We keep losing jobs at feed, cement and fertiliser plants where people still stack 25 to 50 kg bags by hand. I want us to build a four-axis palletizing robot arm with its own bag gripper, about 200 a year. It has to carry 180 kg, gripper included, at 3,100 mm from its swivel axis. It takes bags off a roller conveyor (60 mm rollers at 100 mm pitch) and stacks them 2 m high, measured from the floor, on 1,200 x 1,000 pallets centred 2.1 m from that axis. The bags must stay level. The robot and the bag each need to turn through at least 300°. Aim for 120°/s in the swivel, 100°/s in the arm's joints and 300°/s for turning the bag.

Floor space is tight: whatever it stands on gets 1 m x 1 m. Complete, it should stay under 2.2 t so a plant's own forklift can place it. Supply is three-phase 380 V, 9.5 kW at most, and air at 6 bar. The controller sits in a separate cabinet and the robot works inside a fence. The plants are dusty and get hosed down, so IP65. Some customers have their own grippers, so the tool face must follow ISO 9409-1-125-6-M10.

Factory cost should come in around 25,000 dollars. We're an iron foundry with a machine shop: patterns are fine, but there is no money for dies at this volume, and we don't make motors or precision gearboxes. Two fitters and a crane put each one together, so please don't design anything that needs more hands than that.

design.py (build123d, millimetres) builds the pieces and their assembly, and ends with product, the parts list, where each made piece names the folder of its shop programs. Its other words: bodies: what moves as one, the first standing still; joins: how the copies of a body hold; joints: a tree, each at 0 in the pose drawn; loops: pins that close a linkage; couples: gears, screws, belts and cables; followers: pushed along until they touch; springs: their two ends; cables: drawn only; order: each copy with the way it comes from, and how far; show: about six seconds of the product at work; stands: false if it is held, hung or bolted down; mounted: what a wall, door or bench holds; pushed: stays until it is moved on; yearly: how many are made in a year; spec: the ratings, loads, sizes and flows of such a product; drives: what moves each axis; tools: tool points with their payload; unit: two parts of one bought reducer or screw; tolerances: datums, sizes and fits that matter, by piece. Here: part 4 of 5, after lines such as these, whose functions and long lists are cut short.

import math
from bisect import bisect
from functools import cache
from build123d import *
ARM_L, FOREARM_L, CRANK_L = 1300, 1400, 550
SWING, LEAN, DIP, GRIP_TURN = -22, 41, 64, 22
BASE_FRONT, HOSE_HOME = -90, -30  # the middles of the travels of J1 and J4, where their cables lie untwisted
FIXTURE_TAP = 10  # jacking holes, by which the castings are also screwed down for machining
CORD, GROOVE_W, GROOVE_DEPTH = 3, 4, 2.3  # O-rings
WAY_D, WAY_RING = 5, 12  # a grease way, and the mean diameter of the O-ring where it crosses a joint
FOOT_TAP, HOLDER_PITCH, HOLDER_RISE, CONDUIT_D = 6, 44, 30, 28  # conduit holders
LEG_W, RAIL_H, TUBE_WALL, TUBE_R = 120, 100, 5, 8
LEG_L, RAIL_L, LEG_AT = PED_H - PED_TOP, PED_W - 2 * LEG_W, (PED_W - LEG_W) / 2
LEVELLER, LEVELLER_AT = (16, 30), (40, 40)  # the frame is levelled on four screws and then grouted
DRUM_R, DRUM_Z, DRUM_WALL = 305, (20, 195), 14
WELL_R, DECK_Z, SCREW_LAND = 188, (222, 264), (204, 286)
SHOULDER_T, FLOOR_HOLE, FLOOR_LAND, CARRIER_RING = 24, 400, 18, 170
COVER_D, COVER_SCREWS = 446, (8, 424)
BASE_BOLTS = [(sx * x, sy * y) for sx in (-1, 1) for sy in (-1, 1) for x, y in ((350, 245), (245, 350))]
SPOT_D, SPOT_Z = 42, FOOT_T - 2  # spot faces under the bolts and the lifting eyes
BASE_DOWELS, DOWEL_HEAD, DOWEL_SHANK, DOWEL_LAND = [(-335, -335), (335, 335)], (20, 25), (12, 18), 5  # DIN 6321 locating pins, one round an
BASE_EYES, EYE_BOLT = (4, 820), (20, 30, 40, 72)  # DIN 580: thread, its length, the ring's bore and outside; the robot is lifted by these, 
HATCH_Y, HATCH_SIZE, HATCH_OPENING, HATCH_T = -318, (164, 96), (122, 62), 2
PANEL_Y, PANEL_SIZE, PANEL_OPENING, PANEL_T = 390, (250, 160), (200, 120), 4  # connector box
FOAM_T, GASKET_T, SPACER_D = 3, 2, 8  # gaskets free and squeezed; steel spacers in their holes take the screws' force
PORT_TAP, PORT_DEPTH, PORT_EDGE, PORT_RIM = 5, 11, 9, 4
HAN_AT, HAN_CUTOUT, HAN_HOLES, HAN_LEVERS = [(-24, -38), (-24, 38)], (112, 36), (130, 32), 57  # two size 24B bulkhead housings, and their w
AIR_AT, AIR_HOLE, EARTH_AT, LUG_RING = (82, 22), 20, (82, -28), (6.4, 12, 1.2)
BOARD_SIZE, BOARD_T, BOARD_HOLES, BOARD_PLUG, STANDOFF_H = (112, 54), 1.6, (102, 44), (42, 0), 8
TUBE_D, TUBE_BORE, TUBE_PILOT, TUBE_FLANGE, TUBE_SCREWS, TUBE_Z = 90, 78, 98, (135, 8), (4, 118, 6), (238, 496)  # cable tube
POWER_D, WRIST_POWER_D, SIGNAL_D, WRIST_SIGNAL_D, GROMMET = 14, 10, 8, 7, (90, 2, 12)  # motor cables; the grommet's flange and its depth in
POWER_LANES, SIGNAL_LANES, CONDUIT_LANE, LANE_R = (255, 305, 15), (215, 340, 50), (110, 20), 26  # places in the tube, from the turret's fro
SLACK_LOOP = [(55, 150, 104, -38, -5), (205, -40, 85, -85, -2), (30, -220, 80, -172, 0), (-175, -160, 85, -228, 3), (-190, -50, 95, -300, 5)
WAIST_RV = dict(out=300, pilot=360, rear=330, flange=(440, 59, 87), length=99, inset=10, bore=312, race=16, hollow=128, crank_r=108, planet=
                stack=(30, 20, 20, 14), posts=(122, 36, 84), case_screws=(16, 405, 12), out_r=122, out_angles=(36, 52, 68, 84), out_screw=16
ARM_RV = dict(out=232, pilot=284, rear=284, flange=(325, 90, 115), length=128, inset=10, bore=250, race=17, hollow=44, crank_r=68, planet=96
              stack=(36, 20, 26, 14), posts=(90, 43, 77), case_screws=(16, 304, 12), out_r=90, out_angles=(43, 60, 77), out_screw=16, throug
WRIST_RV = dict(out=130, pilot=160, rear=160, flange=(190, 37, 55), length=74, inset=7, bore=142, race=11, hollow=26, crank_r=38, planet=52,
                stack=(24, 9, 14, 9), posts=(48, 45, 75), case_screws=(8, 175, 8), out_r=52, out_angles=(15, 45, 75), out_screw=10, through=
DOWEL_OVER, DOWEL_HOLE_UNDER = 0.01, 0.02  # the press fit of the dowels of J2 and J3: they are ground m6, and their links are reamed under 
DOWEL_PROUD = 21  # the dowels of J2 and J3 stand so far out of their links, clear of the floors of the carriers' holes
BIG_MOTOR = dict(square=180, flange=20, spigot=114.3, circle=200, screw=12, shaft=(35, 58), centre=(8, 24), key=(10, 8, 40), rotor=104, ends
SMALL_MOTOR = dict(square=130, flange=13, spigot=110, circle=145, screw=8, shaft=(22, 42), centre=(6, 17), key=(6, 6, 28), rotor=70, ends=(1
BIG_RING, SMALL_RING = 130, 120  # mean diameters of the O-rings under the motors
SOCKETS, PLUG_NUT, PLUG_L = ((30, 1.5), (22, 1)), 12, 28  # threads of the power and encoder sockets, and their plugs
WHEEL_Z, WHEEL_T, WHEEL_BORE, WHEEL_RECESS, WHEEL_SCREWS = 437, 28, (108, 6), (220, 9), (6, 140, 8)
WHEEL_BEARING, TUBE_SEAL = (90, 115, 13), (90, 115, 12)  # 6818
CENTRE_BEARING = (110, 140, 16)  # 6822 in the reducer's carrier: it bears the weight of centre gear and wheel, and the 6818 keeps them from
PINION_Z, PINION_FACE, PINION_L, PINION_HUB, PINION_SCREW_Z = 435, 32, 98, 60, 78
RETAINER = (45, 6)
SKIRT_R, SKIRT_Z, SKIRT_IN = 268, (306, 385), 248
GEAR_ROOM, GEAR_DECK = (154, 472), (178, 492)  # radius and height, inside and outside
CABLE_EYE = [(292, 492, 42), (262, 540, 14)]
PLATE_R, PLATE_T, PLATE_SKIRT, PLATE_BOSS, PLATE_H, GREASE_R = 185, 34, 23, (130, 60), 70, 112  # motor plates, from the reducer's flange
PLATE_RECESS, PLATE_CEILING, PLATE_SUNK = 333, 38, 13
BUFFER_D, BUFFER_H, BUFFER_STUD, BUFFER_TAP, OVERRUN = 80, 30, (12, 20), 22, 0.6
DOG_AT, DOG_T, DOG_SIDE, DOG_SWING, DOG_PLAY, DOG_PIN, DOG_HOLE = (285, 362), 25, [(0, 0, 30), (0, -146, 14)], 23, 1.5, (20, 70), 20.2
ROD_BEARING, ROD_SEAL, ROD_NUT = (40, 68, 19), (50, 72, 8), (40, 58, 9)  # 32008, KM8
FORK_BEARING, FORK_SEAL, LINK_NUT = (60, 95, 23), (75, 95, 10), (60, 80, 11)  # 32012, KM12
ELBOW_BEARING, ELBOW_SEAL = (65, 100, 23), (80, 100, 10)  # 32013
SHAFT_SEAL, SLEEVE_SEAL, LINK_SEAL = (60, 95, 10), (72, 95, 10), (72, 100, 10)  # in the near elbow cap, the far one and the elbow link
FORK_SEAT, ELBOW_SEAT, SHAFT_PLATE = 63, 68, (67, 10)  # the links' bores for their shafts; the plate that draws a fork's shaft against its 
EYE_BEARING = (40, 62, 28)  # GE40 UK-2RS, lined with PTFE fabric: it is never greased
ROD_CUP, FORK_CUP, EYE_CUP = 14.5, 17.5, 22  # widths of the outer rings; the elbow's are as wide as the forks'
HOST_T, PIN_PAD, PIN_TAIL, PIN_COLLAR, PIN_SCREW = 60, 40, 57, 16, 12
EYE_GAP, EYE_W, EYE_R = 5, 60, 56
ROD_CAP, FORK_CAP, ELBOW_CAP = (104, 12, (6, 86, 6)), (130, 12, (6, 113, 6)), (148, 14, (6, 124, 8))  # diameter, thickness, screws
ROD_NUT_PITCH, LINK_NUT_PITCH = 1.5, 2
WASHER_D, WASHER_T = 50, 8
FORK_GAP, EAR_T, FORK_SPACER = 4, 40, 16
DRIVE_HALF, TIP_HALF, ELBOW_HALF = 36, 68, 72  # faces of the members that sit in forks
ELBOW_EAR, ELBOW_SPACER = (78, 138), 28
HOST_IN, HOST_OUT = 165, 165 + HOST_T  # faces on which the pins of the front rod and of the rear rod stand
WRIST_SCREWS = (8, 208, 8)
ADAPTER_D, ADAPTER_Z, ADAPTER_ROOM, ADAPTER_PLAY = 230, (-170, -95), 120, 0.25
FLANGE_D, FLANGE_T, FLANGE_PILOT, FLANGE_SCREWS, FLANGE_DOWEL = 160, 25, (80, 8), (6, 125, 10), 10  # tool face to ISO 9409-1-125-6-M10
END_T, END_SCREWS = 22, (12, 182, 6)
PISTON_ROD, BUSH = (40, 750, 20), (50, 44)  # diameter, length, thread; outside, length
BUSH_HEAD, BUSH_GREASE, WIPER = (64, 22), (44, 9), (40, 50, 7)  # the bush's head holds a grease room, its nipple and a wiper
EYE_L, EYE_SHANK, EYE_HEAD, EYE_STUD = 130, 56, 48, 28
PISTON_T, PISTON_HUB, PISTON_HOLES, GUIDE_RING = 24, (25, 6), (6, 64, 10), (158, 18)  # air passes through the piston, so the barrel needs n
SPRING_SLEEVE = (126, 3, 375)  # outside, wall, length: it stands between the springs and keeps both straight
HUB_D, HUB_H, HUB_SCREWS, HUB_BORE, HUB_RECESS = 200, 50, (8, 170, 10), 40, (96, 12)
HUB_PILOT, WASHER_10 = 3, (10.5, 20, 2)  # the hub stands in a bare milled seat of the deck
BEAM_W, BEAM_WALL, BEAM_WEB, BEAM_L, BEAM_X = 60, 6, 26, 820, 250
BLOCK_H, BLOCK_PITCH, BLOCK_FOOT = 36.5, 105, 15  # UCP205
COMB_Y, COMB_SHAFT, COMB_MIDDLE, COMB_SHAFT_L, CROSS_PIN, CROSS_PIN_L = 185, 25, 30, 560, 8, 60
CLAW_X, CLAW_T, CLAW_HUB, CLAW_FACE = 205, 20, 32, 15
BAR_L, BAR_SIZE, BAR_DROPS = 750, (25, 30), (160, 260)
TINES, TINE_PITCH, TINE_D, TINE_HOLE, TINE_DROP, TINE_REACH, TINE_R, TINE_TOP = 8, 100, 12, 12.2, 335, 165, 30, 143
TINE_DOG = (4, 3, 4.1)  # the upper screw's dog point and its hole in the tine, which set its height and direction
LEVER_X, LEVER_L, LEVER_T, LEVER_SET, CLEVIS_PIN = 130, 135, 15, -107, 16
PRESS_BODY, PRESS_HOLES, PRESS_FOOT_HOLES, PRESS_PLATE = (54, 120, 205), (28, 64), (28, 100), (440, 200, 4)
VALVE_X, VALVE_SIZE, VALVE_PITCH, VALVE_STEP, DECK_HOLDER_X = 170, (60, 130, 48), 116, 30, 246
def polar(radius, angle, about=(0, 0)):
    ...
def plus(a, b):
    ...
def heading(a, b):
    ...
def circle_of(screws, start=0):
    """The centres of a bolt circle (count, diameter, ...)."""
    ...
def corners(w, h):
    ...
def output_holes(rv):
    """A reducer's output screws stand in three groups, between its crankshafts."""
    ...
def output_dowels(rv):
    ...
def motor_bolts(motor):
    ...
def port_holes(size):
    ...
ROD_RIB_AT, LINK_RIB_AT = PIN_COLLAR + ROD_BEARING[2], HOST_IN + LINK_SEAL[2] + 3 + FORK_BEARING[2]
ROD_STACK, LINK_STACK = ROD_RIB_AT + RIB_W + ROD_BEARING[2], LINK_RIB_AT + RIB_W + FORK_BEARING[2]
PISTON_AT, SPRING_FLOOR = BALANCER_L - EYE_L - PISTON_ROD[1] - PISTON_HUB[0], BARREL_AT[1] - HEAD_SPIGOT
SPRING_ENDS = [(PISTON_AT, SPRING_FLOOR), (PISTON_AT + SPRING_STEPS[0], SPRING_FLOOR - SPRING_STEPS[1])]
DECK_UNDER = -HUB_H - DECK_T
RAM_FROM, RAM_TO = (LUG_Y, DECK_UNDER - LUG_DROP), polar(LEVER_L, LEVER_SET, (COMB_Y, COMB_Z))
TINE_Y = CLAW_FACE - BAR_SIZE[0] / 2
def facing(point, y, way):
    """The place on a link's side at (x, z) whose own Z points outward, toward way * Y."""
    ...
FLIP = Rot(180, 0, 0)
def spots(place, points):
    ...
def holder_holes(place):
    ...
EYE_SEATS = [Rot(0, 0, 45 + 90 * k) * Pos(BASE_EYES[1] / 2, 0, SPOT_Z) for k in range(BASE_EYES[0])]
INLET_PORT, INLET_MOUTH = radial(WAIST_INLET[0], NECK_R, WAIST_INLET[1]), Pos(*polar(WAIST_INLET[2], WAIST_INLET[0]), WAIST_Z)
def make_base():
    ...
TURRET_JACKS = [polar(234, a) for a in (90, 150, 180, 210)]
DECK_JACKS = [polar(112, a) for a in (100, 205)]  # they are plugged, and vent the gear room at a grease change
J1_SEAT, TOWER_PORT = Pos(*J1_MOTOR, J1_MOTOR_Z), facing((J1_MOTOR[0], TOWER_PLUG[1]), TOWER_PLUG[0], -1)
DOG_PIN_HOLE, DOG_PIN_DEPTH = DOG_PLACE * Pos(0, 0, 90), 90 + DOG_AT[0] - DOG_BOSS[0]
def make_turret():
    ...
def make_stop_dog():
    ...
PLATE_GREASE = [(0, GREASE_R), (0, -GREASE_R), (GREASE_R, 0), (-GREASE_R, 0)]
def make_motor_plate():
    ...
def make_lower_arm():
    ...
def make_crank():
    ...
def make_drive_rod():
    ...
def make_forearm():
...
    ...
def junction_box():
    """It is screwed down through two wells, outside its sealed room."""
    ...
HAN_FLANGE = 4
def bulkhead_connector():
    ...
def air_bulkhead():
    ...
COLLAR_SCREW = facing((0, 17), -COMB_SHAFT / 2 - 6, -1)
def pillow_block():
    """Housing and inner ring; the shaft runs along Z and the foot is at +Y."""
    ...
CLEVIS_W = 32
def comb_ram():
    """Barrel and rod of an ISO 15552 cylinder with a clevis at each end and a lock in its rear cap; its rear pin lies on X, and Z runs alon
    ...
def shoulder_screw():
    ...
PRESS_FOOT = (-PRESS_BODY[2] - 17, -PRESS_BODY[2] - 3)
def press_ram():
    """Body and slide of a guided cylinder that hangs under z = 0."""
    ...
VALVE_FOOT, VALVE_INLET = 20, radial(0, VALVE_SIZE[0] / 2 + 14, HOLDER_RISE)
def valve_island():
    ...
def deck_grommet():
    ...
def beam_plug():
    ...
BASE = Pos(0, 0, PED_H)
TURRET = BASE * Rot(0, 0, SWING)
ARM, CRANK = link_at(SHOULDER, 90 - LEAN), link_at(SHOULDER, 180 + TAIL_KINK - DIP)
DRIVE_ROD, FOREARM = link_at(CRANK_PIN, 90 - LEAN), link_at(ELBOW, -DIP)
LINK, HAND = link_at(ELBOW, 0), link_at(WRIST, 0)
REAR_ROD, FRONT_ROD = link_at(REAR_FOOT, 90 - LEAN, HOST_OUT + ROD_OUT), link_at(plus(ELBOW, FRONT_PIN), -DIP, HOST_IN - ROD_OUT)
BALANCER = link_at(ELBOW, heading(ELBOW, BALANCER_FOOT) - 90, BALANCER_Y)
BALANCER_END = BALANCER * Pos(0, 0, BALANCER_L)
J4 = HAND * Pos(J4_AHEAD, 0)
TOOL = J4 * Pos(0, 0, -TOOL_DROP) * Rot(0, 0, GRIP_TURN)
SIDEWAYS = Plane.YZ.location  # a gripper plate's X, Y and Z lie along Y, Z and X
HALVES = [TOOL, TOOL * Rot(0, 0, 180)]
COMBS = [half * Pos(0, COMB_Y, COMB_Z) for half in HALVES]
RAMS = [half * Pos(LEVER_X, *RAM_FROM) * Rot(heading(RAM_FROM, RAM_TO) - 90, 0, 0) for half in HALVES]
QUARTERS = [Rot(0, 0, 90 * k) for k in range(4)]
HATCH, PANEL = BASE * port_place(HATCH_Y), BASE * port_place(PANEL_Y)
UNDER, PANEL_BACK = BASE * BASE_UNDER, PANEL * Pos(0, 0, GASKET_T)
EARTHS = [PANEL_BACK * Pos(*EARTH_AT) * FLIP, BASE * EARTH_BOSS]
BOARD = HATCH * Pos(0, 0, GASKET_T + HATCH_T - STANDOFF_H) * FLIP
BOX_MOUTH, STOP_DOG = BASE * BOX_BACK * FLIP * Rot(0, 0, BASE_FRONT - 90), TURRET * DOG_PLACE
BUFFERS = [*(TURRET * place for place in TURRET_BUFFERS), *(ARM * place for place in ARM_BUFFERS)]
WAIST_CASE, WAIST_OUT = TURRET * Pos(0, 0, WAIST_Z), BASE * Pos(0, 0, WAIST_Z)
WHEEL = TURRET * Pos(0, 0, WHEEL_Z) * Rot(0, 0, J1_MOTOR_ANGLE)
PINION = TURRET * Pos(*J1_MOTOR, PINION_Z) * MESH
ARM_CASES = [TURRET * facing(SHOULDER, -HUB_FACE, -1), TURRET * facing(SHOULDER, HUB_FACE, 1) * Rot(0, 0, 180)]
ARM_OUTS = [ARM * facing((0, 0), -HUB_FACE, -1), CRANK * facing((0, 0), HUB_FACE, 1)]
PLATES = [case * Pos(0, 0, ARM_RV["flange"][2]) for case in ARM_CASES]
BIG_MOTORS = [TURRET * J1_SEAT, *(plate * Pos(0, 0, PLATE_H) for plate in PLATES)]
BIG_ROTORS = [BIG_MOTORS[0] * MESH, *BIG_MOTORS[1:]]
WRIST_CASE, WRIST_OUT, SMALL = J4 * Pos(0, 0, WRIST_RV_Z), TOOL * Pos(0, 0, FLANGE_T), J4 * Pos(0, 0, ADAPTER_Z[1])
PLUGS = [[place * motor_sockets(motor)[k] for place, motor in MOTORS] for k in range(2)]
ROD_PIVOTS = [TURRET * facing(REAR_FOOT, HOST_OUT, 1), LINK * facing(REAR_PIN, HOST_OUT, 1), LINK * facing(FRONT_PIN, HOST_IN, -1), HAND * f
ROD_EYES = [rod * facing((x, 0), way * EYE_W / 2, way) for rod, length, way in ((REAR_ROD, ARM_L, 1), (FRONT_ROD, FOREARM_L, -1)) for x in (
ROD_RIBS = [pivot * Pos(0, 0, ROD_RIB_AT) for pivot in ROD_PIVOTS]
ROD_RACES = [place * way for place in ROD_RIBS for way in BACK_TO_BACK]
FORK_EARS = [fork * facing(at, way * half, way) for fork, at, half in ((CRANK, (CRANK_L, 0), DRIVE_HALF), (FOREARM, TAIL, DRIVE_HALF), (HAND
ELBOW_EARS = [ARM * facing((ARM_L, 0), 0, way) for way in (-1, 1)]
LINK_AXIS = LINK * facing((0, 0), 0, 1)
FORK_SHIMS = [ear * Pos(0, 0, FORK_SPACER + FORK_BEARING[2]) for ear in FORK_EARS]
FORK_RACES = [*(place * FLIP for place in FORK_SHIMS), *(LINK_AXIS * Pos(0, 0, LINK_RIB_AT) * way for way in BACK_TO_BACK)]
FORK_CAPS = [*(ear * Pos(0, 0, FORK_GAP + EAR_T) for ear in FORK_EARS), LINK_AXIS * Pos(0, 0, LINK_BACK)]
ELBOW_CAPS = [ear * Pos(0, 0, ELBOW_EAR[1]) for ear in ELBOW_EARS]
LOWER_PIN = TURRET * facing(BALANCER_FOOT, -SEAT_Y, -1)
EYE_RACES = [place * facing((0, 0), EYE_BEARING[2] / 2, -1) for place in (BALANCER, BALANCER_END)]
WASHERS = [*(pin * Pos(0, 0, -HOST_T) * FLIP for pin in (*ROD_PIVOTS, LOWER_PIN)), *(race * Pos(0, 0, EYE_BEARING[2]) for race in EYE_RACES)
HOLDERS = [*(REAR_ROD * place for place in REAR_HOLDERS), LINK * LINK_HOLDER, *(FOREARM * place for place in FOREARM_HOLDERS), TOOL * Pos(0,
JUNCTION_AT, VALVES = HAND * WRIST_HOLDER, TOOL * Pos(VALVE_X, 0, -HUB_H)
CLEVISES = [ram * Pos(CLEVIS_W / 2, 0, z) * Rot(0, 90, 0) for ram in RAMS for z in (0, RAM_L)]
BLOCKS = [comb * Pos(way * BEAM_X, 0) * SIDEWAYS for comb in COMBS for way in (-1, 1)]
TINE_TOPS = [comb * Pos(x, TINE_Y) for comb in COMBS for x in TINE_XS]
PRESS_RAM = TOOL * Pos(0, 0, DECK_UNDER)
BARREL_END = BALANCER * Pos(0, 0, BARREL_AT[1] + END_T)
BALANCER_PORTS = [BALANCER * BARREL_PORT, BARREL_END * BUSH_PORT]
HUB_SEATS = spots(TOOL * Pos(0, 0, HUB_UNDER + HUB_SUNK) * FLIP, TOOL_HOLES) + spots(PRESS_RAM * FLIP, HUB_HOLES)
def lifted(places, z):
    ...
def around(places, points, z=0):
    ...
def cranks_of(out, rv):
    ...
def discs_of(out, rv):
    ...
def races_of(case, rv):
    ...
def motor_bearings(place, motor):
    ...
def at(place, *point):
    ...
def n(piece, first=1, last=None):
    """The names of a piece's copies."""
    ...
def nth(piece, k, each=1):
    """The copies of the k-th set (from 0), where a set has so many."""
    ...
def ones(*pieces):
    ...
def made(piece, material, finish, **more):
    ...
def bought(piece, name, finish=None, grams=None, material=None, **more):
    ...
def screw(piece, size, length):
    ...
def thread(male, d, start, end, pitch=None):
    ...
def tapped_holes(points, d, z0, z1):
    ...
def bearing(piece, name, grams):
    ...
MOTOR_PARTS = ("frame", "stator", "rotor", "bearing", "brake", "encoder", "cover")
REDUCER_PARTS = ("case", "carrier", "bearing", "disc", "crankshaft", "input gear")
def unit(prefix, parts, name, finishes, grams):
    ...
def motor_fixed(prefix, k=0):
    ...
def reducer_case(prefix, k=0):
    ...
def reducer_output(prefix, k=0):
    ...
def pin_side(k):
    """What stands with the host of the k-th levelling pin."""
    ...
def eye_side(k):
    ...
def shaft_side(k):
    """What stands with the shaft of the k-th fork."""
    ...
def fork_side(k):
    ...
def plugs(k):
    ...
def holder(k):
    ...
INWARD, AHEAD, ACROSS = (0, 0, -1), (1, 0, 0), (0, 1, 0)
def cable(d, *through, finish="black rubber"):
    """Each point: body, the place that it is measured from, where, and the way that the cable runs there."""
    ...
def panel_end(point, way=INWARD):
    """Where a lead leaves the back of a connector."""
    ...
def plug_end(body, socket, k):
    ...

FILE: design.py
def bundle_places():
    """The middle of the bundle, with Z along it: through the box's grommet, then round the loop, over which the turret's swing is spread."""
    twist = (SWING - BASE_FRONT) / (len(SLACK_LOOP) + 1)
    return [*lifted([BOX_MOUTH], -GROMMET[1]), *lifted([BOX_MOUTH], DRUM_WALL),
            *(BASE * Pos(x, y, z) * Rot(0, 0, way) * Rot(0, 90 - climb, 0) * Rot(0, 0, BASE_FRONT + (k + 1) * twist) for k, (x, y, z, way, climb) in enumerate(SLACK_LOOP))]


def lane(angle, radius=LANE_R):
    """A cable's way from the box's grommet, which holds it to the base, to the tube's, which holds it to the turret."""
    return [*(("base", place, (*polar(radius, angle), 0), (0, 0, 1)) for place in bundle_places()),
            *(("turret", TURRET, (*polar(radius, angle), TUBE_TOP + z), (0, 0, 1)) for z in (-GROMMET[2], GROMMET[1]))]


def motor_cable(d, k, socket, plug, angle, spread):
    """Power and brake (socket 0) or encoder (socket 1) of the k-th large motor; it passes outside the lugs of arm and crank."""
    mouth, way = tuple(motor_sockets(BIG_MOTOR)[socket].position), 1 if k == 2 else -1
    (x, z), (eye_x, eye_z, _), start = spread, CABLE_EYE[0], polar(LANE_R, angle)
    route = [panel_end(plug), *lane(angle), ("turret", TURRET, (start[0] + 36, start[1] + way * 36, 560 + z / 2), (0.7, way, 0)),
             ("turret", TURRET, (150 + x / 2, way * (126 - x / 2), 530 + z), (1, 0.2 * way, -0.3)),
             ("turret", TURRET, (eye_x + x - 6, way * 185, eye_z + z), (0.4, way, 0)), ("turret", TURRET, (eye_x + x, way * 240, eye_z + z), (0, way, 0))]
    if k == 0:
        route += [("turret", TURRET, (190, -365 - 22 * socket, 545), (-1, -0.1, 0.5)), ("turret", BIG_MOTORS[0], (mouth[0] + 30, mouth[1] - 95, mouth[2] - 55), (-0.5, 0, 1))]
    else:
        route += [("turret", BIG_MOTORS[k], (mouth[0], mouth[1] - 115, mouth[2] - 75), (0, 0.4, 1))]
    return cable(d, *route, plug_end("turret", socket, k))


def mouth_of(body, place, way=1):
    """Where a cable leaves a gland, or enters it."""
    return body, place, (0, 0, 0), (0, 0, way)


def through_holder(body, k, way=1):
    return body, HOLDERS[k], (0, 0, HOLDER_RISE), (way, 0, 0)


def deck_line(valve, port, *route, d=6, finish="blue plastic"):
    """An air tube or a lead, from a port on top of a valve (-1, 0 or 1) down through a grommet in the deck; the last valve serves the far comb."""
    x, y = plus(HOSE_SLOTS[valve > 0], (port * 0.5, -6 if valve == 0 else 6))
    start = ("gripper", TOOL, (VALVE_X + port, valve * VALVE_STEP, VALVE_SIZE[2] - HUB_H), (0, 0, 1))
    over = ((110, 125 + port / 2, 35), (-1, 0.4, 0)) if valve > 0 else (((x + VALVE_X + port) / 2, (y + valve * VALVE_STEP) / 2, 50 + 14 * valve), (0, -1, 0))
    return cable(d, start, ("gripper", TOOL, *over), *(("gripper", TOOL, (x, y, z), INWARD) for z in (2 - HUB_H, DECK_UNDER - 1)), *route, finish=finish)


def switch_lead(valve, *route):
    """Four cores from the island's inputs to a cylinder's two reed switches, between its air tubes"""
    return deck_line(valve, 0, *route, d=4, finish="black rubber")


YELLOW, WHITE, BLACK, RED = "#f5c400 paint", "#e4e1d6 paint", "#161616 paint", "#d8261c paint"
IRON, ALU, STEEL, ALLOY = "ductile iron", "aluminium 6061-T6", "mild steel S235", "alloy steel 42CrMo4"
MOTOR_LOOK = (BLACK, "copper", "steel", "steel", "zinc steel", "green plastic", BLACK)
REDUCER_LOOK = ("blackened steel", "steel", "steel", "steel", "steel", "steel")
WAIST_UNIT = "hollow cycloidal reducer RV-320C class, ratio 35.61, with centre gear and its 6822 support"

if __name__ == "__main__":
    big, small = servo_motor(BIG_MOTOR), servo_motor(SMALL_MOTOR)
    waist_rv, arm_rv, wrist_rv = (cycloidal_reducer(rv) for rv in (WAIST_RV, ARM_RV, WRIST_RV))
    rod_rings, fork_rings, elbow_rings = bearing_rings(ROD_BEARING, ROD_CUP), bearing_rings(FORK_BEARING, FORK_CUP), bearing_rings(ELBOW_BEARING, FORK_CUP)
    eye_rings, wheel_rings, centre_rings = (bearing_rings(size, cup, False) for size, cup in ((EYE_BEARING, EYE_CUP), (WHEEL_BEARING, WHEEL_BEARING[2]), (CENTRE_BEARING, CENTRE_BEARING[2])))
    gasket = Pos(0, 0, (GASKET_T - FOAM_T) / 2)
    cover_holes = [(HATCH, port_holes(HATCH_SIZE), HATCH_T), (PANEL, port_holes(PANEL_SIZE), PANEL_T), (UNDER, circle_of(COVER_SCREWS), HATCH_T)]
    block, ram, press = pillow_block(), comb_ram(), press_ram()

    def each(places, piece):
        return [place * piece for place in places]

    assembly = Compound(children=[
        *each([q * Pos(-LEG_AT, -LEG_AT, LEG_L / 2) for q in QUARTERS], make_pedestal_leg()),  # Pedestal leg
        *each([q * Pos(-LEG_AT, 0, z) * Rot(90, 0, 0) for z in (RAIL_H / 2, LEG_L - RAIL_H / 2) for q in QUARTERS], make_pedestal_rail()),  # Pedestal rail
        *each([q * Pos(-RAIL_L / 2, -RAIL_L / 2) for q in QUARTERS], make_anchor_plate()),  # Anchor plate
        *each([q * Pos(-RAIL_L / 2, -RAIL_L / 2) * Pos(*LEVELLER_AT, LEVELLER[1]) for q in QUARTERS], set_screw(*LEVELLER)),  # Levelling screw
        Pos(0, 0, LEG_L) * make_pedestal_top(),  # Pedestal top-1
        BASE * Pos(BASE_DOWELS[0]) * locating_pin(),  # Base dowel-1
        BASE * Pos(BASE_DOWELS[1]) * Rot(0, 0, heading(*BASE_DOWELS)) * locating_pin(True),  # Diamond dowel-1
        BASE * make_base(),  # Base-1
        *each(around([BASE], BASE_BOLTS, SPOT_Z), ring(21, 37, 3)),  # Base washer
        *each(around([BASE], BASE_BOLTS, SPOT_Z + 3), cap_screw(20, 80)),  # Base bolt
        *each([BASE * place for place in EYE_SEATS], eye_bolt()),  # Lifting eye
        HATCH * gasket * make_hatch_gasket(),  # Hatch gasket-1
        HATCH * Pos(0, 0, GASKET_T) * make_battery_hatch(),  # Battery hatch-1
        *each(around([HATCH], corners(*BOARD_HOLES), GASKET_T + HATCH_T), ring(3, STANDOFF_D, STANDOFF_H).moved(FLIP)),  # Standoff
        BOARD * make_battery_board(),  # Battery board-1
        *each(around([BOARD], corners(*BOARD_HOLES), BOARD_T), cap_screw(3, 6)),  # Board screw
        PANEL * gasket * make_panel_gasket(),  # Panel gasket-1
        PANEL_BACK * make_connector_plate(),  # Connector plate-1
        UNDER * gasket * make_base_gasket(),  # Base gasket-1
        UNDER * Pos(0, 0, GASKET_T) * make_base_cover(),  # Base cover-1
        *each([p for place, holes, _ in cover_holes for p in spots(place, holes)], ring(5.3, SPACER_D, GASKET_T)),  # Gasket spacer
        *each([p for place, holes, t in cover_holes for p in around([place], holes, GASKET_T + t)], cap_screw(PORT_TAP, 12)),  # Cover screw
        *each(around([PANEL], HAN_AT[:1], GASKET_T + PANEL_T), bulkhead_connector()),  # Power connector
        *each(around([PANEL], HAN_AT[1:], GASKET_T + PANEL_T), bulkhead_connector()),  # Signal connector
        *each(around([PANEL], HAN_SCREWS, GASKET_T + PANEL_T + HAN_FLANGE), cap_screw(4, 8)),  # Connector screw
        PANEL * Pos(*AIR_AT, GASKET_T + PANEL_T) * air_bulkhead(),  # Air inlet-1
        PANEL_BACK * Pos(*AIR_AT) * FLIP * nut(AIR_HOLE, 24, 5),  # Air inlet nut-1
        *each([PANEL_BACK * Pos(*EARTH_AT, PANEL_T), EARTHS[1] * Pos(0, 0, LUG_RING[2])], cap_screw(6, 12)),  # Earth screw
        *each(EARTHS, ring(*LUG_RING)),  # Earth lug
        EARTHS[0] * Pos(0, 0, LUG_RING[2]) * nut(6, 10, 5.2),  # Earth nut-1
        BOX_MOUTH * FLIP * cable_grommet(BOX_LANES),  # Box grommet-1
        TURRET * Pos(0, 0, TUBE_TOP) * cable_grommet(TUBE_LANES),  # Tube grommet-1
        TURRET * Pos(0, 0, TUBE_Z[0]) * tube_bush(),  # Tube bush-1
        *each(lifted([BASE * INLET_MOUTH, TOOL * OUTLET_MOUTH], -GROOVE_DEPTH / 2), o_ring(WAY_RING)),  # Port O-ring
        WAIST_OUT * Pos(0, 0, -GROOVE_DEPTH / 2) * o_ring(CARRIER_RING),  # Carrier O-ring-1
        WAIST_CASE * Pos(0, 0, pilot_ring(WAIST_RV)[0]) * o_ring(pilot_ring(WAIST_RV)[1]),  # Waist case O-ring-1

        *each(lifted(ARM_CASES, pilot_ring(ARM_RV)[0]), o_ring(pilot_ring(ARM_RV)[1])),  # Arm case O-ring
        WRIST_CASE * Pos(0, 0, pilot_ring(WRIST_RV)[0]) * o_ring(pilot_ring(WRIST_RV)[1]),  # Wrist case O-ring-1
        *each(PLUGS[0], motor_plug(0)),  # Power plug
        *each(PLUGS[1], motor_plug(1)),  # Encoder plug
        TURRET * make_cable_tube(),  # Cable tube-1
        *each(around([TURRET], circle_of(TUBE_SCREWS, 45), TUBE_TOP), cap_screw(TUBE_SCREWS[2], 20)),  # Tube screw
        WAIST_CASE * waist_rv[0],  # Waist reducer case-1
        WAIST_OUT * waist_rv[1],  # Waist reducer carrier-1
        *each(races_of(WAIST_CASE, WAIST_RV), waist_rv[2]),  # Waist reducer bearing
        *each(discs_of(WAIST_OUT, WAIST_RV), waist_rv[3]),  # Waist reducer disc
        *each(cranks_of(WAIST_OUT, WAIST_RV), waist_rv[4]),  # Waist reducer crankshaft
        WHEEL * Pos(0, 0, -CENTRE_TOP) * centre_gear(),  # Waist reducer input gear-1
        WAIST_OUT * Pos(0, 0, CENTRE_SEAT) * centre_rings[0],  # Centre bearing inner-1
        WAIST_OUT * Pos(0, 0, CENTRE_SEAT) * centre_rings[1],  # Centre bearing outer-1
        *each(around([BASE * Pos(0, 0, DECK_Z[0]) * FLIP], output_holes(WAIST_RV)), cap_screw(16, 60)),  # Waist output screw
        *each(around([WAIST_CASE * Pos(0, 0, WAIST_RV["flange"][1]) * FLIP], circle_of(WAIST_RV["case_screws"])), cap_screw(12, 45)),  # Waist case screw
        WHEEL * make_waist_wheel(),  # Waist wheel-1
        *each(around([WHEEL], circle_of(WHEEL_SCREWS), WHEEL_FLOOR), cap_screw(8, 30)),  # Wheel screw
        WHEEL * Pos(0, 0, WHEEL_BORE[1]) * wheel_rings[0],  # Wheel bearing inner-1
        WHEEL * Pos(0, 0, WHEEL_BORE[1]) * wheel_rings[1],  # Wheel bearing outer-1
        PINION * make_waist_pinion(),  # Waist pinion-1
        PINION * Pos(key_top(BIG_MOTOR) + 10 - PINION_HUB / 2, 0) * PINION_SCREW * set_screw(8, 10),  # Pinion set screw-1
        PINION * make_pinion_retainer(),  # Pinion retainer-1
        PINION * Pos(0, 0, -RETAINER[1]) * FLIP * cap_screw(8, 70),  # Retainer screw-1
        TURRET * make_turret(),  # Turret-1
        WAIST_OUT * Pos(0, 0, -TUBE_SEAL[2]) * lip_seal(TUBE_SEAL),  # Tube seal-1
        BASE * INLET_PORT * grease_nipple(FIXTURE_TAP),  # Waist nipple-1
        *each([*around([TURRET], DECK_JACKS, GEAR_DECK[1]), TURRET * TOWER_PORT], cap_screw(FIXTURE_TAP, 12)),  # Waist plug
        *each(around([TURRET], TURRET_JACKS, SKIRT_Z[1] + 2), cap_screw(FIXTURE_TAP, 20)),  # Skirt plug
        *each(BUFFERS, buffer()),  # Buffer
        STOP_DOG * make_stop_dog(),  # Stop dog-1
        TURRET * DOG_PIN_HOLE * Pos(0, 0, -DOG_PIN_DEPTH) * coiled_pin(*DOG_PIN),  # Dog pin-1
        *each(BIG_MOTORS, big[0]),  # Arm motor frame
        *each(BIG_MOTORS, big[1]),  # Arm motor stator
        *each(BIG_ROTORS, big[2]),  # Arm motor rotor
        *each([p for motor in BIG_MOTORS for p in motor_bearings(motor, BIG_MOTOR)], big[3]),  # Arm motor bearing
        *each(BIG_MOTORS, big[4]),  # Arm motor brake
        *each(lifted(BIG_MOTORS, BIG_MOTOR["ends"][1]), big[5]),  # Arm motor encoder
        *each(BIG_MOTORS, big[6]),  # Arm motor cover
        *each(BIG_ROTORS, parallel_key(BIG_MOTOR)),  # Arm motor key
        *each(lifted(BIG_MOTORS, -GROOVE_DEPTH / 2), o_ring(BIG_RING)),  # Motor O-ring
        *each(around(BIG_MOTORS, motor_bolts(BIG_MOTOR), BIG_MOTOR["flange"]), cap_screw(12, 35)),  # Motor screw
        *each(ARM_CASES, arm_rv[0]),  # Arm reducer case
        *each(ARM_OUTS, arm_rv[1]),  # Arm reducer carrier
        *each([p for case in ARM_CASES for p in races_of(case, ARM_RV)], arm_rv[2]),  # Arm reducer bearing
        *each([p for out in ARM_OUTS for p in discs_of(out, ARM_RV)], arm_rv[3]),  # Arm reducer disc
        *each([p for out in ARM_OUTS for p in cranks_of(out, ARM_RV)], arm_rv[4]),  # Arm reducer crankshaft
        *each(ARM_CASES, input_gear(ARM_RV, BIG_MOTOR, ARM_RV["flange"][2] + PLATE_H)),  # Arm reducer input gear
        *each([p * FLIP for p in lifted(ARM_CASES, reducer_levels(ARM_RV)[3])], cap_screw(8, 40)),  # Arm gear screw
        *each(around(ARM_OUTS, output_holes(ARM_RV), reducer_levels(ARM_RV)[3] - 2), cap_screw(16, 140)),  # Arm output screw
        *each(around(ARM_OUTS, output_dowels(ARM_RV), DOWEL_PROUD - ARM_RV["dowel"][1]), dowel(ARM_RV["dowel"][0] + DOWEL_OVER, ARM_RV["dowel"][1])),  # Arm dowel
        *each(PLATES, make_motor_plate()),  # Motor plate
        *each(around(PLATES, circle_of(ARM_RV["case_screws"]), PLATE_T - PLATE_SUNK), cap_screw(12, 65)),  # Arm case screw
        *each(around(PLATES, PLATE_GREASE[:1], PLATE_BOSS[1]), grease_nipple(FIXTURE_TAP)),  # Plate nipple
        *each(around(PLATES, PLATE_GREASE[1:], PLATE_BOSS[1]), cap_screw(FIXTURE_TAP, 12)),  # Plate plug
        ARM * make_lower_arm(),  # Lower arm-1
        CRANK * make_crank(),  # Crank-1
        DRIVE_ROD * make_drive_rod(),  # Drive rod-1
        FOREARM * make_forearm(),  # Forearm-1
        LINK * make_elbow_link(),  # Elbow link-1
        REAR_ROD * make_rear_rod(),  # Rear rod-1
        FRONT_ROD * make_front_rod(),  # Front rod-1
        HAND * make_wrist(),  # Wrist-1
        *each([DRIVE_ROD * facing((x, 0), 0, 1) for x in (0, ARM_L)], make_drive_rod_shaft()),  # Drive rod shaft
        FOREARM * facing((FOREARM_L, 0), 0, 1) * make_wrist_shaft(),  # Wrist shaft-1
        *each(FORK_EARS[1::2], make_fork_sleeve()),  # Fork sleeve
        *each(FORK_SHIMS[1::2], make_shaft_plate()),  # Shaft plate
        *each(lifted(FORK_SHIMS[1::2], SHAFT_PLATE[1]), sunk_screw(PIN_SCREW, 30)),  # Shaft screw
        *each(lifted(FORK_EARS, FORK_GAP + 1), lip_seal(FORK_SEAL)),  # Fork seal
        *each(FORK_RACES, fork_rings[0]),  # Fork bearing inner
        *each(FORK_RACES, fork_rings[1]),  # Fork bearing outer
        *each(FORK_SHIMS, make_fork_shim()),  # Fork shim
        *each(FORK_CAPS, make_fork_cap()),  # Fork cap
        *each(around(FORK_CAPS, circle_of(FORK_CAP[2]), FORK_CAP[1] - cap_sunk(FORK_CAP)), cap_screw(6, 16)),  # Fork cap screw
        FOREARM * facing((0, 0), 0, 1) * make_elbow_shaft(),  # Elbow shaft-1
        ELBOW_EARS[1] * Pos(0, 0, ELBOW_HALF) * make_elbow_sleeve(),  # Elbow sleeve-1
        *each(lifted(ELBOW_EARS, ELBOW_EAR[0] + 6), lip_seal(ELBOW_SEAL)),  # Elbow seal
        *each([p * FLIP for p in lifted(ELBOW_EARS, ELBOW_STACK)], elbow_rings[0]),  # Elbow bearing inner
        *each([p * FLIP for p in lifted(ELBOW_EARS, ELBOW_STACK)], elbow_rings[1]),  # Elbow bearing outer
        *each(lifted(ELBOW_EARS, ELBOW_STACK), make_elbow_shim()),  # Elbow shim
        *each(ELBOW_CAPS, make_elbow_cap()),  # Elbow cap
        *each(around(ELBOW_CAPS, circle_of(ELBOW_CAP[2]), ELBOW_CAP[1] - cap_sunk(ELBOW_CAP)), cap_screw(8, 16)),  # Elbow cap screw
        ELBOW_CAPS[0] * Pos(0, 0, ELBOW_CAP[1]) * FLIP * lip_seal(SHAFT_SEAL),  # Shaft seal-1
        ELBOW_CAPS[1] * Pos(0, 0, ELBOW_CAP[1]) * FLIP * lip_seal(SLEEVE_SEAL),  # Sleeve seal-1
        LINK_AXIS * Pos(0, 0, ELBOW_STACK) * make_link_sleeve(),  # Link sleeve-1
        LINK_AXIS * Pos(0, 0, HOST_IN) * lip_seal(LINK_SEAL),  # Link seal-1
        LINK_AXIS * Pos(0, 0, LINK_RIB_AT) * make_link_spacer(),  # Link spacer-1
        LINK_AXIS * Pos(0, 0, LINK_STACK) * lock_nut(LINK_NUT),  # Link nut-1
        *each(ROD_PIVOTS, make_rod_pin()),  # Rod pin
        *each(lifted(ROD_PIVOTS, EYE_GAP), lip_seal(ROD_SEAL)),  # Rod seal
        *each(ROD_RACES, rod_rings[0]),  # Rod bearing inner
        *each(ROD_RACES, rod_rings[1]),  # Rod bearing outer
        *each(ROD_RIBS, make_rod_spacer()),  # Rod spacer
        *each(lifted(ROD_PIVOTS, ROD_STACK), lock_nut(ROD_NUT)),  # Rod nut
        *each(ROD_EYES, make_rod_cap()),  # Rod cap
        *each(around(ROD_EYES, circle_of(ROD_CAP[2]), ROD_CAP[1] - cap_sunk(ROD_CAP)), cap_screw(6, 16)),  # Rod cap screw
        *each(WASHERS, make_end_washer()),  # End washer
        *each(lifted(WASHERS, WASHER_T), cap_screw(PIN_SCREW, 25)),  # Pin screw
        LOWER_PIN * make_balancer_pin(),  # Balancer pin-1
        *each(EYE_RACES, eye_rings[0]),  # Eye bearing inner
        *each(EYE_RACES, eye_rings[1]),  # Eye bearing outer
        BALANCER * make_balancer_lug(),  # Balancer lug-1
        BALANCER * make_balancer_head(),  # Balancer head-1
        BALANCER * make_balancer_barrel(),  # Balancer barrel-1
        BALANCER * make_balancer_cap(),  # Balancer cap-1
        *each(around([BARREL_END], circle_of(END_SCREWS)), cap_screw(6, 35)),  # Barrel screw
        BARREL_END * make_balancer_bush(),  # Balancer bush-1
        BARREL_END * Pos(0, 0, BUSH_HEAD[1] - WIPER[2]) * lip_seal(WIPER),  # Wiper-1
        *each(BALANCER_PORTS, grease_nipple(6)),  # Balancer nipple
        BALANCER * Pos(0, 0, PISTON_AT + PISTON_HUB[0]) * make_balancer_rod(),  # Balancer rod-1
        BALANCER * Pos(0, 0, PISTON_AT) * make_balancer_piston(),  # Balancer piston-1
        BALANCER * Pos(0, 0, PISTON_AT - PISTON_T) * make_guide_ring(),  # Guide ring-1
        BALANCER * Pos(0, 0, PISTON_AT + PISTON_SUNK) * FLIP * cap_screw(20, 60),  # Piston screw-1
        BALANCER * Pos(0, 0, PISTON_AT) * make_outer_spring(),  # Outer spring-1
        BALANCER * Pos(0, 0, SPRING_FLOOR - SPRING_SLEEVE[2]) * make_spring_sleeve(),  # Spring sleeve-1
        BALANCER * Pos(0, 0, SPRING_ENDS[1][0]) * make_inner_spring(),  # Inner spring-1
        BALANCER_END * Pos(0, 0, EYE_STUD - EYE_L) * stack(-2 * EYE_STUD, (PISTON_ROD[2], 0)),  # Eye stud-1
        BALANCER_END * make_balancer_eye(),  # Balancer eye-1
        *each(HOLDERS, conduit_holder()),  # Conduit holder
        JUNCTION_AT * junction_box(),  # Junction box-1
        *each([p for place in lifted([*HOLDERS, JUNCTION_AT], HOLDER_FOOT) for p in holder_holes(place)], cap_screw(FOOT_TAP, 16)),  # Holder screw
        J4 * make_wrist_adapter(),  # Wrist adapter-1
        *each(around([J4 * Pos(0, 0, ADAPTER_Z[0] + ADAPTER_SUNK) * FLIP], circle_of(WRIST_SCREWS, 22.5)), cap_screw(8, 40)),  # Adapter screw
        J4 * ADAPTER_PORTS[0] * grease_nipple(6),  # Wrist nipple-1
        *each([J4 * ADAPTER_PORTS[1], TOOL * OUTLET_PORT], set_screw(6, 8)),  # Wrist plug
        WRIST_CASE * wrist_rv[0],  # Wrist reducer case-1
        WRIST_OUT * wrist_rv[1],  # Wrist reducer carrier-1
        *each(races_of(WRIST_CASE, WRIST_RV), wrist_rv[2]),  # Wrist reducer bearing
        *each(discs_of(WRIST_OUT, WRIST_RV), wrist_rv[3]),  # Wrist reducer disc
        *each(cranks_of(WRIST_OUT, WRIST_RV), wrist_rv[4]),  # Wrist reducer crankshaft
        WRIST_CASE * input_gear(WRIST_RV, SMALL_MOTOR, ADAPTER_Z[1] - WRIST_RV_Z),  # Wrist reducer input gear-1
        WRIST_CASE * Pos(0, 0, reducer_levels(WRIST_RV)[3]) * FLIP * cap_screw(6, 40),  # Wrist gear screw-1
        *each(around([WRIST_CASE * Pos(0, 0, WRIST_RV["flange"][1]) * FLIP], circle_of(WRIST_RV["case_screws"])), cap_screw(8, 30)),  # Wrist case screw
        SMALL * small[0],  # Wrist motor frame-1
        SMALL * small[1],  # Wrist motor stator-1
        SMALL * small[2],  # Wrist motor rotor-1
        *each(motor_bearings(SMALL, SMALL_MOTOR), small[3]),  # Wrist motor bearing
        SMALL * small[4],  # Wrist motor brake-1
        SMALL * Pos(0, 0, SMALL_MOTOR["ends"][1]) * small[5],  # Wrist motor encoder-1
        SMALL * small[6],  # Wrist motor cover-1
        SMALL * parallel_key(SMALL_MOTOR),  # Wrist motor key-1
        SMALL * Pos(0, 0, -GROOVE_DEPTH / 2) * o_ring(SMALL_RING),  # Wrist O-ring-1
        *each(around([SMALL], motor_bolts(SMALL_MOTOR), SMALL_MOTOR["flange"]), cap_screw(8, 25)),  # Wrist motor screw
        TOOL * make_tool_flange(),  # Tool flange-1
        *each(around([TOOL * FLIP], output_holes(WRIST_RV), -FLANGE_SUNK), cap_screw(10, 30)),  # Flange screw
        *each(around([WRIST_OUT * FLIP], output_dowels(WRIST_RV), -WRIST_RV["dowel"][1] / 2), dowel(*WRIST_RV["dowel"][:2])),  # Flange dowel
        *each([TOOL * Pos(*TOOL_DOWEL, z) for z in (-15, DECK_UNDER + 2)], dowel(FLANGE_DOWEL, 30)),  # Tool dowel
        TOOL * make_gripper_hub(),  # Gripper hub-1
        *each(HUB_SEATS, ring(*WASHER_10)),  # Hub washer
        *each(lifted(HUB_SEATS[:len(TOOL_HOLES)], WASHER_10[2]), cap_screw(10, 45)),  # Tool screw
        TOOL * Pos(0, 0, DECK_UNDER) * make_gripper_deck(),  # Gripper deck-1
        *each(lifted(HUB_SEATS[len(TOOL_HOLES):], WASHER_10[2]), cap_screw(10, 40)),  # Deck screw
        *each([TOOL * Pos(way * BEAM_X, 0, DECK_UNDER - BEAM_W / 2) * Rot(90, 0, 0) for way in (-1, 1)], make_gripper_beam()),  # Gripper beam
        *each([TOOL * facing((x * BEAM_X, DECK_UNDER - BEAM_W / 2), y * BEAM_L / 2, y) for x in (-1, 1) for y in (-1, 1)], beam_plug()),  # Beam plug
        *each(around([TOOL], DECK_BOLTS, -HUB_H), cap_screw(10, 110)),  # Inner block screw
        *each(around([TOOL], corners(2 * BEAM_X, 2 * COMB_Y + BLOCK_PITCH), DECK_UNDER), cap_screw(10, 90)),  # Outer block screw
        *each(around([TOOL * FLIP], [(way * BEAM_X, y) for way in (-1, 1) for y in BLOCK_YS], BEAM_W + BLOCK_FOOT - DECK_UNDER), locking_nut(10, 16, 8.4, 11.4)),  # Block nut
        *each(BLOCKS, block[0]),  # Pillow block housing
        *each(BLOCKS, block[1]),  # Pillow block inner
        *each([place * COLLAR_SCREW for place in BLOCKS], set_screw(6, 6)),  # Collar screw
        *each([place * SIDEWAYS for place in COMBS], make_comb_shaft()),  # Comb shaft
        *each([place * Pos(way * CLAW_X, 0) * SIDEWAYS for place in COMBS for way in (-1, 1)], make_claw()),  # Claw
        *each([place * Pos(LEVER_X, 0) * SIDEWAYS for place in COMBS], make_comb_lever()),  # Comb lever
        *each([place * facing((x, 0), -CROSS_PIN_L / 2, 1) for place in COMBS for x in PIN_XS], coiled_pin(CROSS_PIN, CROSS_PIN_L)),  # Cross pin
        *each([place * Pos(0, TINE_Y, -drop) for place in COMBS for drop in BAR_DROPS], make_comb_bar()),  # Comb bar
        *each([place * facing((way * CLAW_X, -drop), CLAW_FACE - BAR_SIZE[0], -1) for place in COMBS for way in (-1, 1) for drop in BAR_DROPS], cap_screw(8, 40)),  # Bar screw
        *each(TINE_TOPS, make_tine()),  # Tine

        *each([top * facing((0, -BAR_DROPS[0]), TINE_D / 2 + 10 - TINE_DOG[1], 1) for top in TINE_TOPS], set_screw(6, 10, TINE_DOG)),  # Tine dog screw
        *each([top * facing((0, -BAR_DROPS[1]), TINE_D / 2 + 6, 1) for top in TINE_TOPS], set_screw(6, 6)),  # Tine screw
        *each([half * Pos(LEVER_X, *RAM_FROM) * SIDEWAYS for half in HALVES], make_ram_lug()),  # Ram lug
        *each(around([TOOL], LUG_HOLES, -HUB_H) + around([TOOL], corners(*PRESS_HOLES), HUB_UNDER), cap_screw(8, 30)),  # Ram screw
        *each(RAMS, ram[0]),  # Comb ram barrel
        *each(RAMS, ram[1]),  # Comb ram rod
        *each(CLEVISES, shoulder_screw()),  # Clevis screw
        *each([p * FLIP for p in lifted(CLEVISES, -CLEVIS_W - 0.2)], locking_nut(12, 18, 10.8, 14.4)),  # Clevis nut
        PRESS_RAM * press[0],  # Press ram body-1
        PRESS_RAM * press[1],  # Press ram slide-1
        PRESS_RAM * Pos(0, 0, PRESS_FOOT[0] - PRESS_PLATE[2]) * make_press_plate(),  # Press plate-1
        *each(around([PRESS_RAM * FLIP], corners(*PRESS_FOOT_HOLES), PRESS_PLATE[2] - PRESS_FOOT[0]), cap_screw(8, 16)),  # Press plate screw
        *each(around([TOOL], HOSE_SLOTS, -HUB_H), deck_grommet()),  # Deck grommet
        VALVES * valve_island(),  # Valve island-1
        *each(around([TOOL], VALVE_HOLES, VALVE_FOOT - HUB_H), cap_screw(5, 30)),  # Valve screw
    ])

pieces = {}
for entry in [
    *(made(piece, STEEL, WHITE) for piece in ("Pedestal leg", "Pedestal rail", "Anchor plate", "Pedestal top")),
    *(made(piece, IRON, YELLOW) for piece in ("Base", "Turret", "Motor plate", "Lower arm", "Crank", "Drive rod", "Forearm", "Elbow link", "Rear rod", "Front rod")),
    made("Wrist", "aluminium A356", YELLOW), made("Wrist adapter", ALU, YELLOW),
    *(made(piece, ALU, YELLOW) for piece in ("Fork cap", "Elbow cap", "Rod cap")),
    made("Hatch gasket", "foam", "black rubber"), made("Panel gasket", "foam", "black rubber"),
    made("Battery hatch", "steel DC01", BLACK), made("Connector plate", STEEL, BLACK), made("Battery board", "FR4", "green"),
    made("Cable tube", "steel C45", "blackened steel"), made("Waist wheel", ALLOY, "steel"), made("Waist pinion", ALLOY, "steel"),
    *(made(piece, ALLOY, "steel") for piece in ("Drive rod shaft", "Wrist shaft", "Elbow shaft", "Rod pin", "Balancer pin", "Fork sleeve", "Elbow sleeve", "Link sleeve")),
    *(made(piece, "steel C45", "steel") for piece in ("Rod spacer", "Link spacer", "Shaft plate")), made("Stop dog", "structural steel S355", "zinc steel"),
    made("Tool flange", ALLOY, "blackened steel"), made("End washer", "steel C45", "zinc steel"),
    *(made(piece, "structural steel S355", BLACK) for piece in ("Balancer lug", "Balancer head", "Balancer barrel", "Balancer cap", "Balancer eye")),
    made("Balancer piston", "steel C45", "blackened steel"), made("Balancer rod", "hardened shaft steel", "chrome"),
    made("Balancer bush", "phosphor bronze", "bronze"), made("Guide ring", "phosphor bronze", "bronze"),
    *(made(piece, "spring steel", "blackened steel") for piece in ("Outer spring", "Inner spring")), made("Spring sleeve", "acetal (POM)", "white plastic"),
    *(made(piece, ALU, WHITE) for piece in ("Gripper hub", "Gripper deck")), made("Gripper beam", "aluminium 6063-T6", WHITE),
    *(made(piece, ALU, "aluminium") for piece in ("Comb bar", "Ram lug")), made("Press plate", "aluminium 5052-H32", "aluminium"),
    made("Claw", ALU, RED), made("Comb lever", STEEL, RED), made("Comb shaft", "steel C45", "zinc steel"), made("Tine", "stainless steel 304", "stainless steel"),
    made("Base gasket", "foam", "black rubber"), made("Base cover", "steel DC01", BLACK), made("Pinion retainer", "steel C45", "steel"),
    *(made(f"{piece} shim", "steel DC01", "steel") for piece in ("Fork", "Elbow")),
    unit("Arm motor", MOTOR_PARTS, "AC servo motor 180 frame 380 V 5.5 kW, 35 Nm at 1500 rpm, 105 Nm peak, 3500 rpm at most, 100 V per 1000 rpm, IP65 with oil-tight shaft end, 24 V brake and 23-bit absolute encoder", MOTOR_LOOK, (6800, 9500, 6800, 300, 3000, 200, 1100)),
    unit("Wrist motor", MOTOR_PARTS, "AC servo motor 130 frame 380 V 2 kW, 7.7 Nm at 2500 rpm, 23 Nm peak, 5000 rpm at most, 70 V per 1000 rpm, IP65 with oil-tight shaft end, 24 V brake and 23-bit absolute encoder", MOTOR_LOOK, (2800, 3900, 2300, 130, 1200, 200, 500)),
    unit("Waist reducer", REDUCER_PARTS, WAIST_UNIT, REDUCER_LOOK, (29000, 24000, 2000, 7000, 1100, 4000)), bearing("Centre bearing", WAIST_UNIT, 500),
    unit("Arm reducer", REDUCER_PARTS, "cycloidal reducer RV-500N class, ratio 159", REDUCER_LOOK, (18000, 18500, 2200, 5300, 1500, 700)),
    unit("Wrist reducer", REDUCER_PARTS, "cycloidal reducer RV-80N class, ratio 81", REDUCER_LOOK, (3300, 3300, 450, 650, 200, 250)),
    bought("Arm motor key", "parallel key DIN 6885 A 10x8x40", "steel"), bought("Wrist motor key", "parallel key DIN 6885 A 6x6x28", "steel"),
    bought("Motor O-ring", f"ORING {BIG_RING - CORD}x{CORD}"), bought("Wrist O-ring", f"ORING {SMALL_RING - CORD}x{CORD}"), bought("Carrier O-ring", f"ORING {CARRIER_RING - CORD}x{CORD}"),
    bought("Port O-ring", f"ORING {WAY_RING - CORD}x{CORD}"),
    *(bought(f"{piece} case O-ring", f"ORING {pilot_ring(rv)[1] - CORD}x{CORD}") for piece, rv in (("Waist", WAIST_RV), ("Arm", ARM_RV), ("Wrist", WRIST_RV))),
    *(bought(piece, f"keyed circular plug IP67 with cord grip, {rating}", "black plastic", grams, threads=[thread(False, d, (0, 0, -PLUG_NUT), (0, 0, 0), pitch)])
      for piece, rating, grams, (d, pitch) in zip(("Power plug", "Encoder plug"), ("4 x 40 A 630 V and 2 x 8 A", "9 x 3 A"), (110, 50), SOCKETS)),
    *(bought(f"{piece} grommet", f"split grommet for {count} cables in a {TUBE_BORE} mm bore", "black rubber", material="rubber EPDM") for piece, count in (("Tube", len(TUBE_LANES)), ("Box", len(BOX_LANES)))),
    bought("Tube bush", f"push-in cable protection bush for a {TUBE_BORE} mm tube", "black plastic", material="PA6"),
    bought("Deck grommet", f"push-in grommet for a {HOSE_SLOT} mm hole", "black rubber", material="rubber EPDM"),
    bought("Gasket spacer", "spacer 5.3x8x2", "zinc steel"), bought("Earth lug", "ring lug M6 for 6 mm2", "copper"), bought("Earth nut", "ISO4032 M6"),
    bought("Air inlet nut", "locknut M20x1.5", "nickel", threads=[thread(False, AIR_HOLE, (0, 0, 0), (0, 0, 5), 1.5)]),
    bearing("Rod bearing", "tapered roller bearing 32008 40x68x19", 280), bearing("Fork bearing", "tapered roller bearing 32012 60x95x23", 590),
    bearing("Elbow bearing", "tapered roller bearing 32013 65x100x23", 630), bearing("Wheel bearing", "deep groove ball bearing 6818 90x115x13", 280),
    bearing("Eye bearing", "maintenance-free spherical plain bearing GE40 UK-2RS 40x62x28, PTFE fabric on hard chrome", 320),
    *(bought(f"{piece} seal", "shaft seal NBR {}x{}x{}".format(*size), "black rubber", material="rubber NBR")
      for piece, size in (("Rod", ROD_SEAL), ("Fork", FORK_SEAL), ("Elbow", ELBOW_SEAL), ("Shaft", SHAFT_SEAL), ("Sleeve", SLEEVE_SEAL), ("Link", LINK_SEAL), ("Tube", TUBE_SEAL))),
    bought("Wiper", "rod wiper NBR {}x{}x{}".format(*WIPER), "black rubber", material="rubber NBR"),
    bought("Rod nut", "self-locking bearing nut KM8 M40x1.5", "steel", threads=[thread(False, ROD_NUT[0], (0, 0, 0), (0, 0, ROD_NUT[2]), ROD_NUT_PITCH)]),
    bought("Link nut", "self-locking bearing nut KM12 M60x2", "steel", threads=[thread(False, LINK_NUT[0], (0, 0, 0), (0, 0, LINK_NUT[2]), LINK_NUT_PITCH)]),
    *(bought(piece, f"grease nipple DIN 71412 M{size}", "zinc steel", threads=[thread(True, size, (0, 0, 0), (0, 0, -8))])
      for piece, size in (("Waist nipple", FIXTURE_TAP), ("Plate nipple", FIXTURE_TAP), ("Wrist nipple", 6), ("Balancer nipple", 6))),
    bought("Buffer", "polyurethane buffer 80x30, 95 Shore A, with M12 stud", "#e8b400 plastic", 280, "TPU", threads=[thread(True, BUFFER_STUD[0], (0, 0, 0), (0, 0, -BUFFER_STUD[1]))]),
    bought("Conduit holder", "conduit holder NW23 with locking rib", "black plastic", material="PA6"),
    bought("Junction box", "die-cast junction box 84x60x50 IP67 with terminals, air coupling, two NW23 conduit fittings and two cable glands", BLACK, 420),
    bought("Lifting eye", "eye bolt DIN 580 M20", "zinc steel", 450, threads=[thread(True, EYE_BOLT[0], (0, 0, 0), (0, 0, -EYE_BOLT[1]))]),
    bought("Power connector", "heavy-duty bulkhead connector size 24B with two levers, 12 x 40 A 690 V, 8 x 16 A and earth", "grey paint", 520),
    bought("Signal connector", "heavy-duty bulkhead connector size 24B with two levers, 72 x 10 A and earth", "grey paint", 450),
    bought("Air inlet", "bulkhead push-in fitting M20x1.5 for 10 mm tube", "nickel", 60, threads=[thread(True, AIR_HOLE, (0, 0, 0), (0, 0, -22), 1.5)]),
    bought("Pillow block housing", "pillow block bearing UCP205", "#2c4f8a paint", 640),
    bought("Pillow block inner", "pillow block bearing UCP205", "steel", 160, threads=[thread(False, 6, at(COLLAR_SCREW, 0, 0, -1.5), at(COLLAR_SCREW, 0, 0, -6))]),
    *(bought(f"Comb ram {part}", "air cylinder ISO 15552 bore 63 stroke 80 with 2 kN rear end lock, clevises and reed switches", finish, grams)
      for part, finish, grams in (("barrel", "aluminium", 2300), ("rod", "chrome", 800))),
    bought("Press ram body", "guided air cylinder bore 40 stroke 150 with reed switches", "aluminium", 2600, threads=tapped_holes(corners(*PRESS_HOLES), 8, 0, -20)),
    bought("Press ram slide", "guided air cylinder bore 40 stroke 150 with reed switches", "steel", 1250, threads=tapped_holes(corners(*PRESS_FOOT_HOLES), 8, *PRESS_FOOT)),
    bought("Valve island", "valve island, three bistable 5/2 solenoid valves 24 V 3 W, 0.7 MPa, with non-return valve, silencers, one regulator plate, six sensor inputs and an NW23 plug fitting", "dark grey plastic", 900),
    bought("Clevis screw", "shoulder screw ISO 7379 16x32 M12", "blackened steel", threads=[thread(True, 12, (0, 0, -CLEVIS_W - 0.2), (0, 0, -CLEVIS_W - 18.2))]),
    bought("Beam plug", "end cap for 60x60 profile", "white plastic", 40, "LDPE"),
    bought("Clevis nut", "ISO7040 M12"), bought("Block nut", "ISO7040 M10"), bought("Tine screw", "ISO4026 M6x6"), bought("Collar screw", "ISO4026 M6x6"),
    bought("Base dowel", "locating pin DIN 6321 B 20x25", "steel"), bought("Diamond dowel", "diamond locating pin DIN 6321 C 20x25", "steel"),
    *(bought(piece, "hardened dowel pin ISO 8734 {}x{}".format(*unit["dowel"]), "steel") for piece, unit in (("Arm dowel", ARM_RV), ("Flange dowel", WRIST_RV))),
    *(bought(piece, "heavy-duty coiled spring pin ISO 8748 {}x{}".format(*size), "steel") for piece, size in (("Cross pin", (CROSS_PIN, CROSS_PIN_L)), ("Dog pin", DOG_PIN))),
    bought("Tine dog screw", "dog point set screw ISO 4028 M6x10", "blackened steel", threads=[thread(True, 6, (0, 0, 0), (0, 0, TINE_DOG[1] - 10))]),
    bought("Tool dowel", "ISO2338 10x30"), bought("Base washer", "ISO7089 M20"), bought("Hub washer", "ISO7089 M10"), bought("Levelling screw", "ISO4026 M16x30"),
    bought("Shaft screw", "ISO10642 M12x30", "blackened steel"), bought("Arm case screw", "ISO4762 M12x65", YELLOW),
    bought("Standoff", "STANDOFF M3x8"), bought("Eye stud", "ROD M20x56"), bought("Pinion set screw", "ISO4026 M8x10"), bought("Wrist plug", "ISO4026 M6x8"),
    *(screw(*row) for row in [
        ("Base bolt", 20, 80), ("Board screw", 3, 6), ("Cover screw", 5, 12), ("Connector screw", 4, 8), ("Earth screw", 6, 12), ("Waist output screw", 16, 60), ("Waist case screw", 12, 45),
        ("Wheel screw", 8, 30), ("Tube screw", 6, 20), ("Arm gear screw", 8, 40), ("Wrist gear screw", 6, 40), ("Retainer screw", 8, 70),
        ("Waist plug", 10, 12), ("Skirt plug", 10, 20), ("Motor screw", 12, 35), ("Arm output screw", 16, 140), ("Plate plug", 10, 12),
        ("Fork cap screw", 6, 16), ("Elbow cap screw", 8, 16), ("Rod cap screw", 6, 16), ("Pin screw", 12, 25), ("Barrel screw", 6, 35), ("Piston screw", 20, 60), ("Holder screw", 6, 16),
        ("Adapter screw", 8, 40), ("Wrist case screw", 8, 30), ("Wrist motor screw", 8, 25), ("Flange screw", 10, 30), ("Tool screw", 10, 45), ("Deck screw", 10, 40),
        ("Inner block screw", 10, 110), ("Outer block screw", 10, 90), ("Bar screw", 8, 40), ("Ram screw", 8, 30), ("Press plate screw", 8, 16), ("Valve screw", 5, 30)]),
]:
    pieces |= entry
for piece, rv in (("Waist reducer carrier", WAIST_RV), ("Wrist reducer carrier", WRIST_RV)):
    pieces[piece]["threads"] = tapped_holes([(x, -y) for x, y in output_holes(rv)], rv["out_screw"], 0, output_depth(rv))
for piece, motor in (("Arm motor", BIG_MOTOR), ("Wrist motor", SMALL_MOTOR)):
    pieces[f"{piece} rotor"]["threads"] = tapped_holes([(0, 0)], motor["centre"][0], -motor["shaft"][1], motor["centre"][1] - motor["shaft"][1])
    for part, mouth, (d, pitch) in zip(("frame", "cover"), motor_sockets(motor), SOCKETS):
        pieces[f"{piece} {part}"]["threads"] = [thread(True, d, at(mouth), at(mouth, 0, 0, -PLUG_NUT - 2), pitch)]
pieces["Waist reducer input gear"]["threads"] = tapped_holes(circle_of(WHEEL_SCREWS), WHEEL_SCREWS[2], CENTRE_TOP, CENTRE_TOP - 16)

bodies = {
    "base": n("Base"),
    "turret": [*ones("Turret", "Cable tube", "Tube grommet", "Tube bush", "Waist case O-ring", "Wheel bearing inner", "Dog pin", "Balancer pin"), *n("Tube screw", 1, 4),
               *n("Waist plug", 1, 3), *n("Buffer", 1, 4), *n("Skirt plug", 1, len(TURRET_JACKS)),
               *reducer_case("Waist reducer"), *n("Waist case screw", 1, 16), *n("Arm case O-ring", 1, 2), *(c for k in range(3) for c in plugs(k)),
               *(c for k in range(3) for c in motor_fixed("Arm motor", k)), *n("Motor O-ring", 1, 3), *n("Motor screw", 1, 12), *reducer_case("Arm reducer", 0), *reducer_case("Arm reducer", 1),
               *n("Motor plate", 1, 2), *n("Arm case screw", 1, 32), *n("Plate nipple", 1, 2), *n("Plate plug", 1, 6), *pin_side(0),
               "End washer-5", "Pin screw-5", "End washer-7", "Pin screw-7", "Eye bearing inner-2"],
    "stop dog": n("Stop dog"),
    "J1 wheel": [*ones("Waist wheel", "Waist reducer input gear", "Wheel bearing outer", "Centre bearing inner"), *n("Wheel screw", 1, 6)],
    "J1 rotor": ones("Arm motor rotor", "Arm motor key", "Waist pinion", "Pinion set screw", "Pinion retainer", "Retainer screw"),
    "J2 rotor": ["Arm motor rotor-2", "Arm motor key-2", "Arm reducer input gear-1", "Arm gear screw-1"],
    "J3 rotor": ["Arm motor rotor-3", "Arm motor key-3", "Arm reducer input gear-2", "Arm gear screw-2"],
    "lower arm": [*ones("Lower arm", "Shaft seal", "Sleeve seal"), *n("Buffer", 5, 6), *reducer_output("Arm reducer", 0), *nth("Arm output screw", 0, 9), *nth("Arm dowel", 0, 3),
                  *n("Elbow seal", 1, 2), *n("Elbow bearing outer", 1, 2), *n("Elbow cap", 1, 2), *n("Elbow shim", 1, 2), *n("Elbow cap screw", 1, 12)],
    "crank": ["Crank-1", *reducer_output("Arm reducer", 1), *nth("Arm output screw", 1, 9), *nth("Arm dowel", 1, 3), *fork_side(0)],
    "drive rod": ["Drive rod-1", *n("Drive rod shaft", 1, 2), *shaft_side(0), *shaft_side(1)],
    "forearm": [*ones("Forearm", "Elbow shaft", "Wrist shaft", "Elbow sleeve", "Link sleeve", "Link spacer", "Link nut", "Eye bearing inner"), *fork_side(1), *shaft_side(2),
                *n("Elbow bearing inner", 1, 2), *n("Fork bearing inner", 7, 8), "End washer-6", "Pin screw-6", *holder(3), *holder(4)],
    "elbow link": [*ones("Elbow link", "Link seal"), *n("Fork bearing outer", 7, 8), "Fork cap-7", *nth("Fork cap screw", 6, 6), *pin_side(1), *pin_side(2), *holder(2)],
    "rear rod": ["Rear rod-1", *eye_side(0), *eye_side(1), *holder(0), *holder(1)],
    "front rod": ["Front rod-1", *eye_side(2), *eye_side(3)],
    "balancer barrel": [*ones("Balancer barrel", "Balancer lug", "Balancer head", "Balancer cap", "Balancer bush", "Wiper", "Eye bearing outer", "Outer spring", "Inner spring", "Spring sleeve"),
                        *n("Barrel screw", 1, 12), *n("Balancer nipple", 1, 2)],
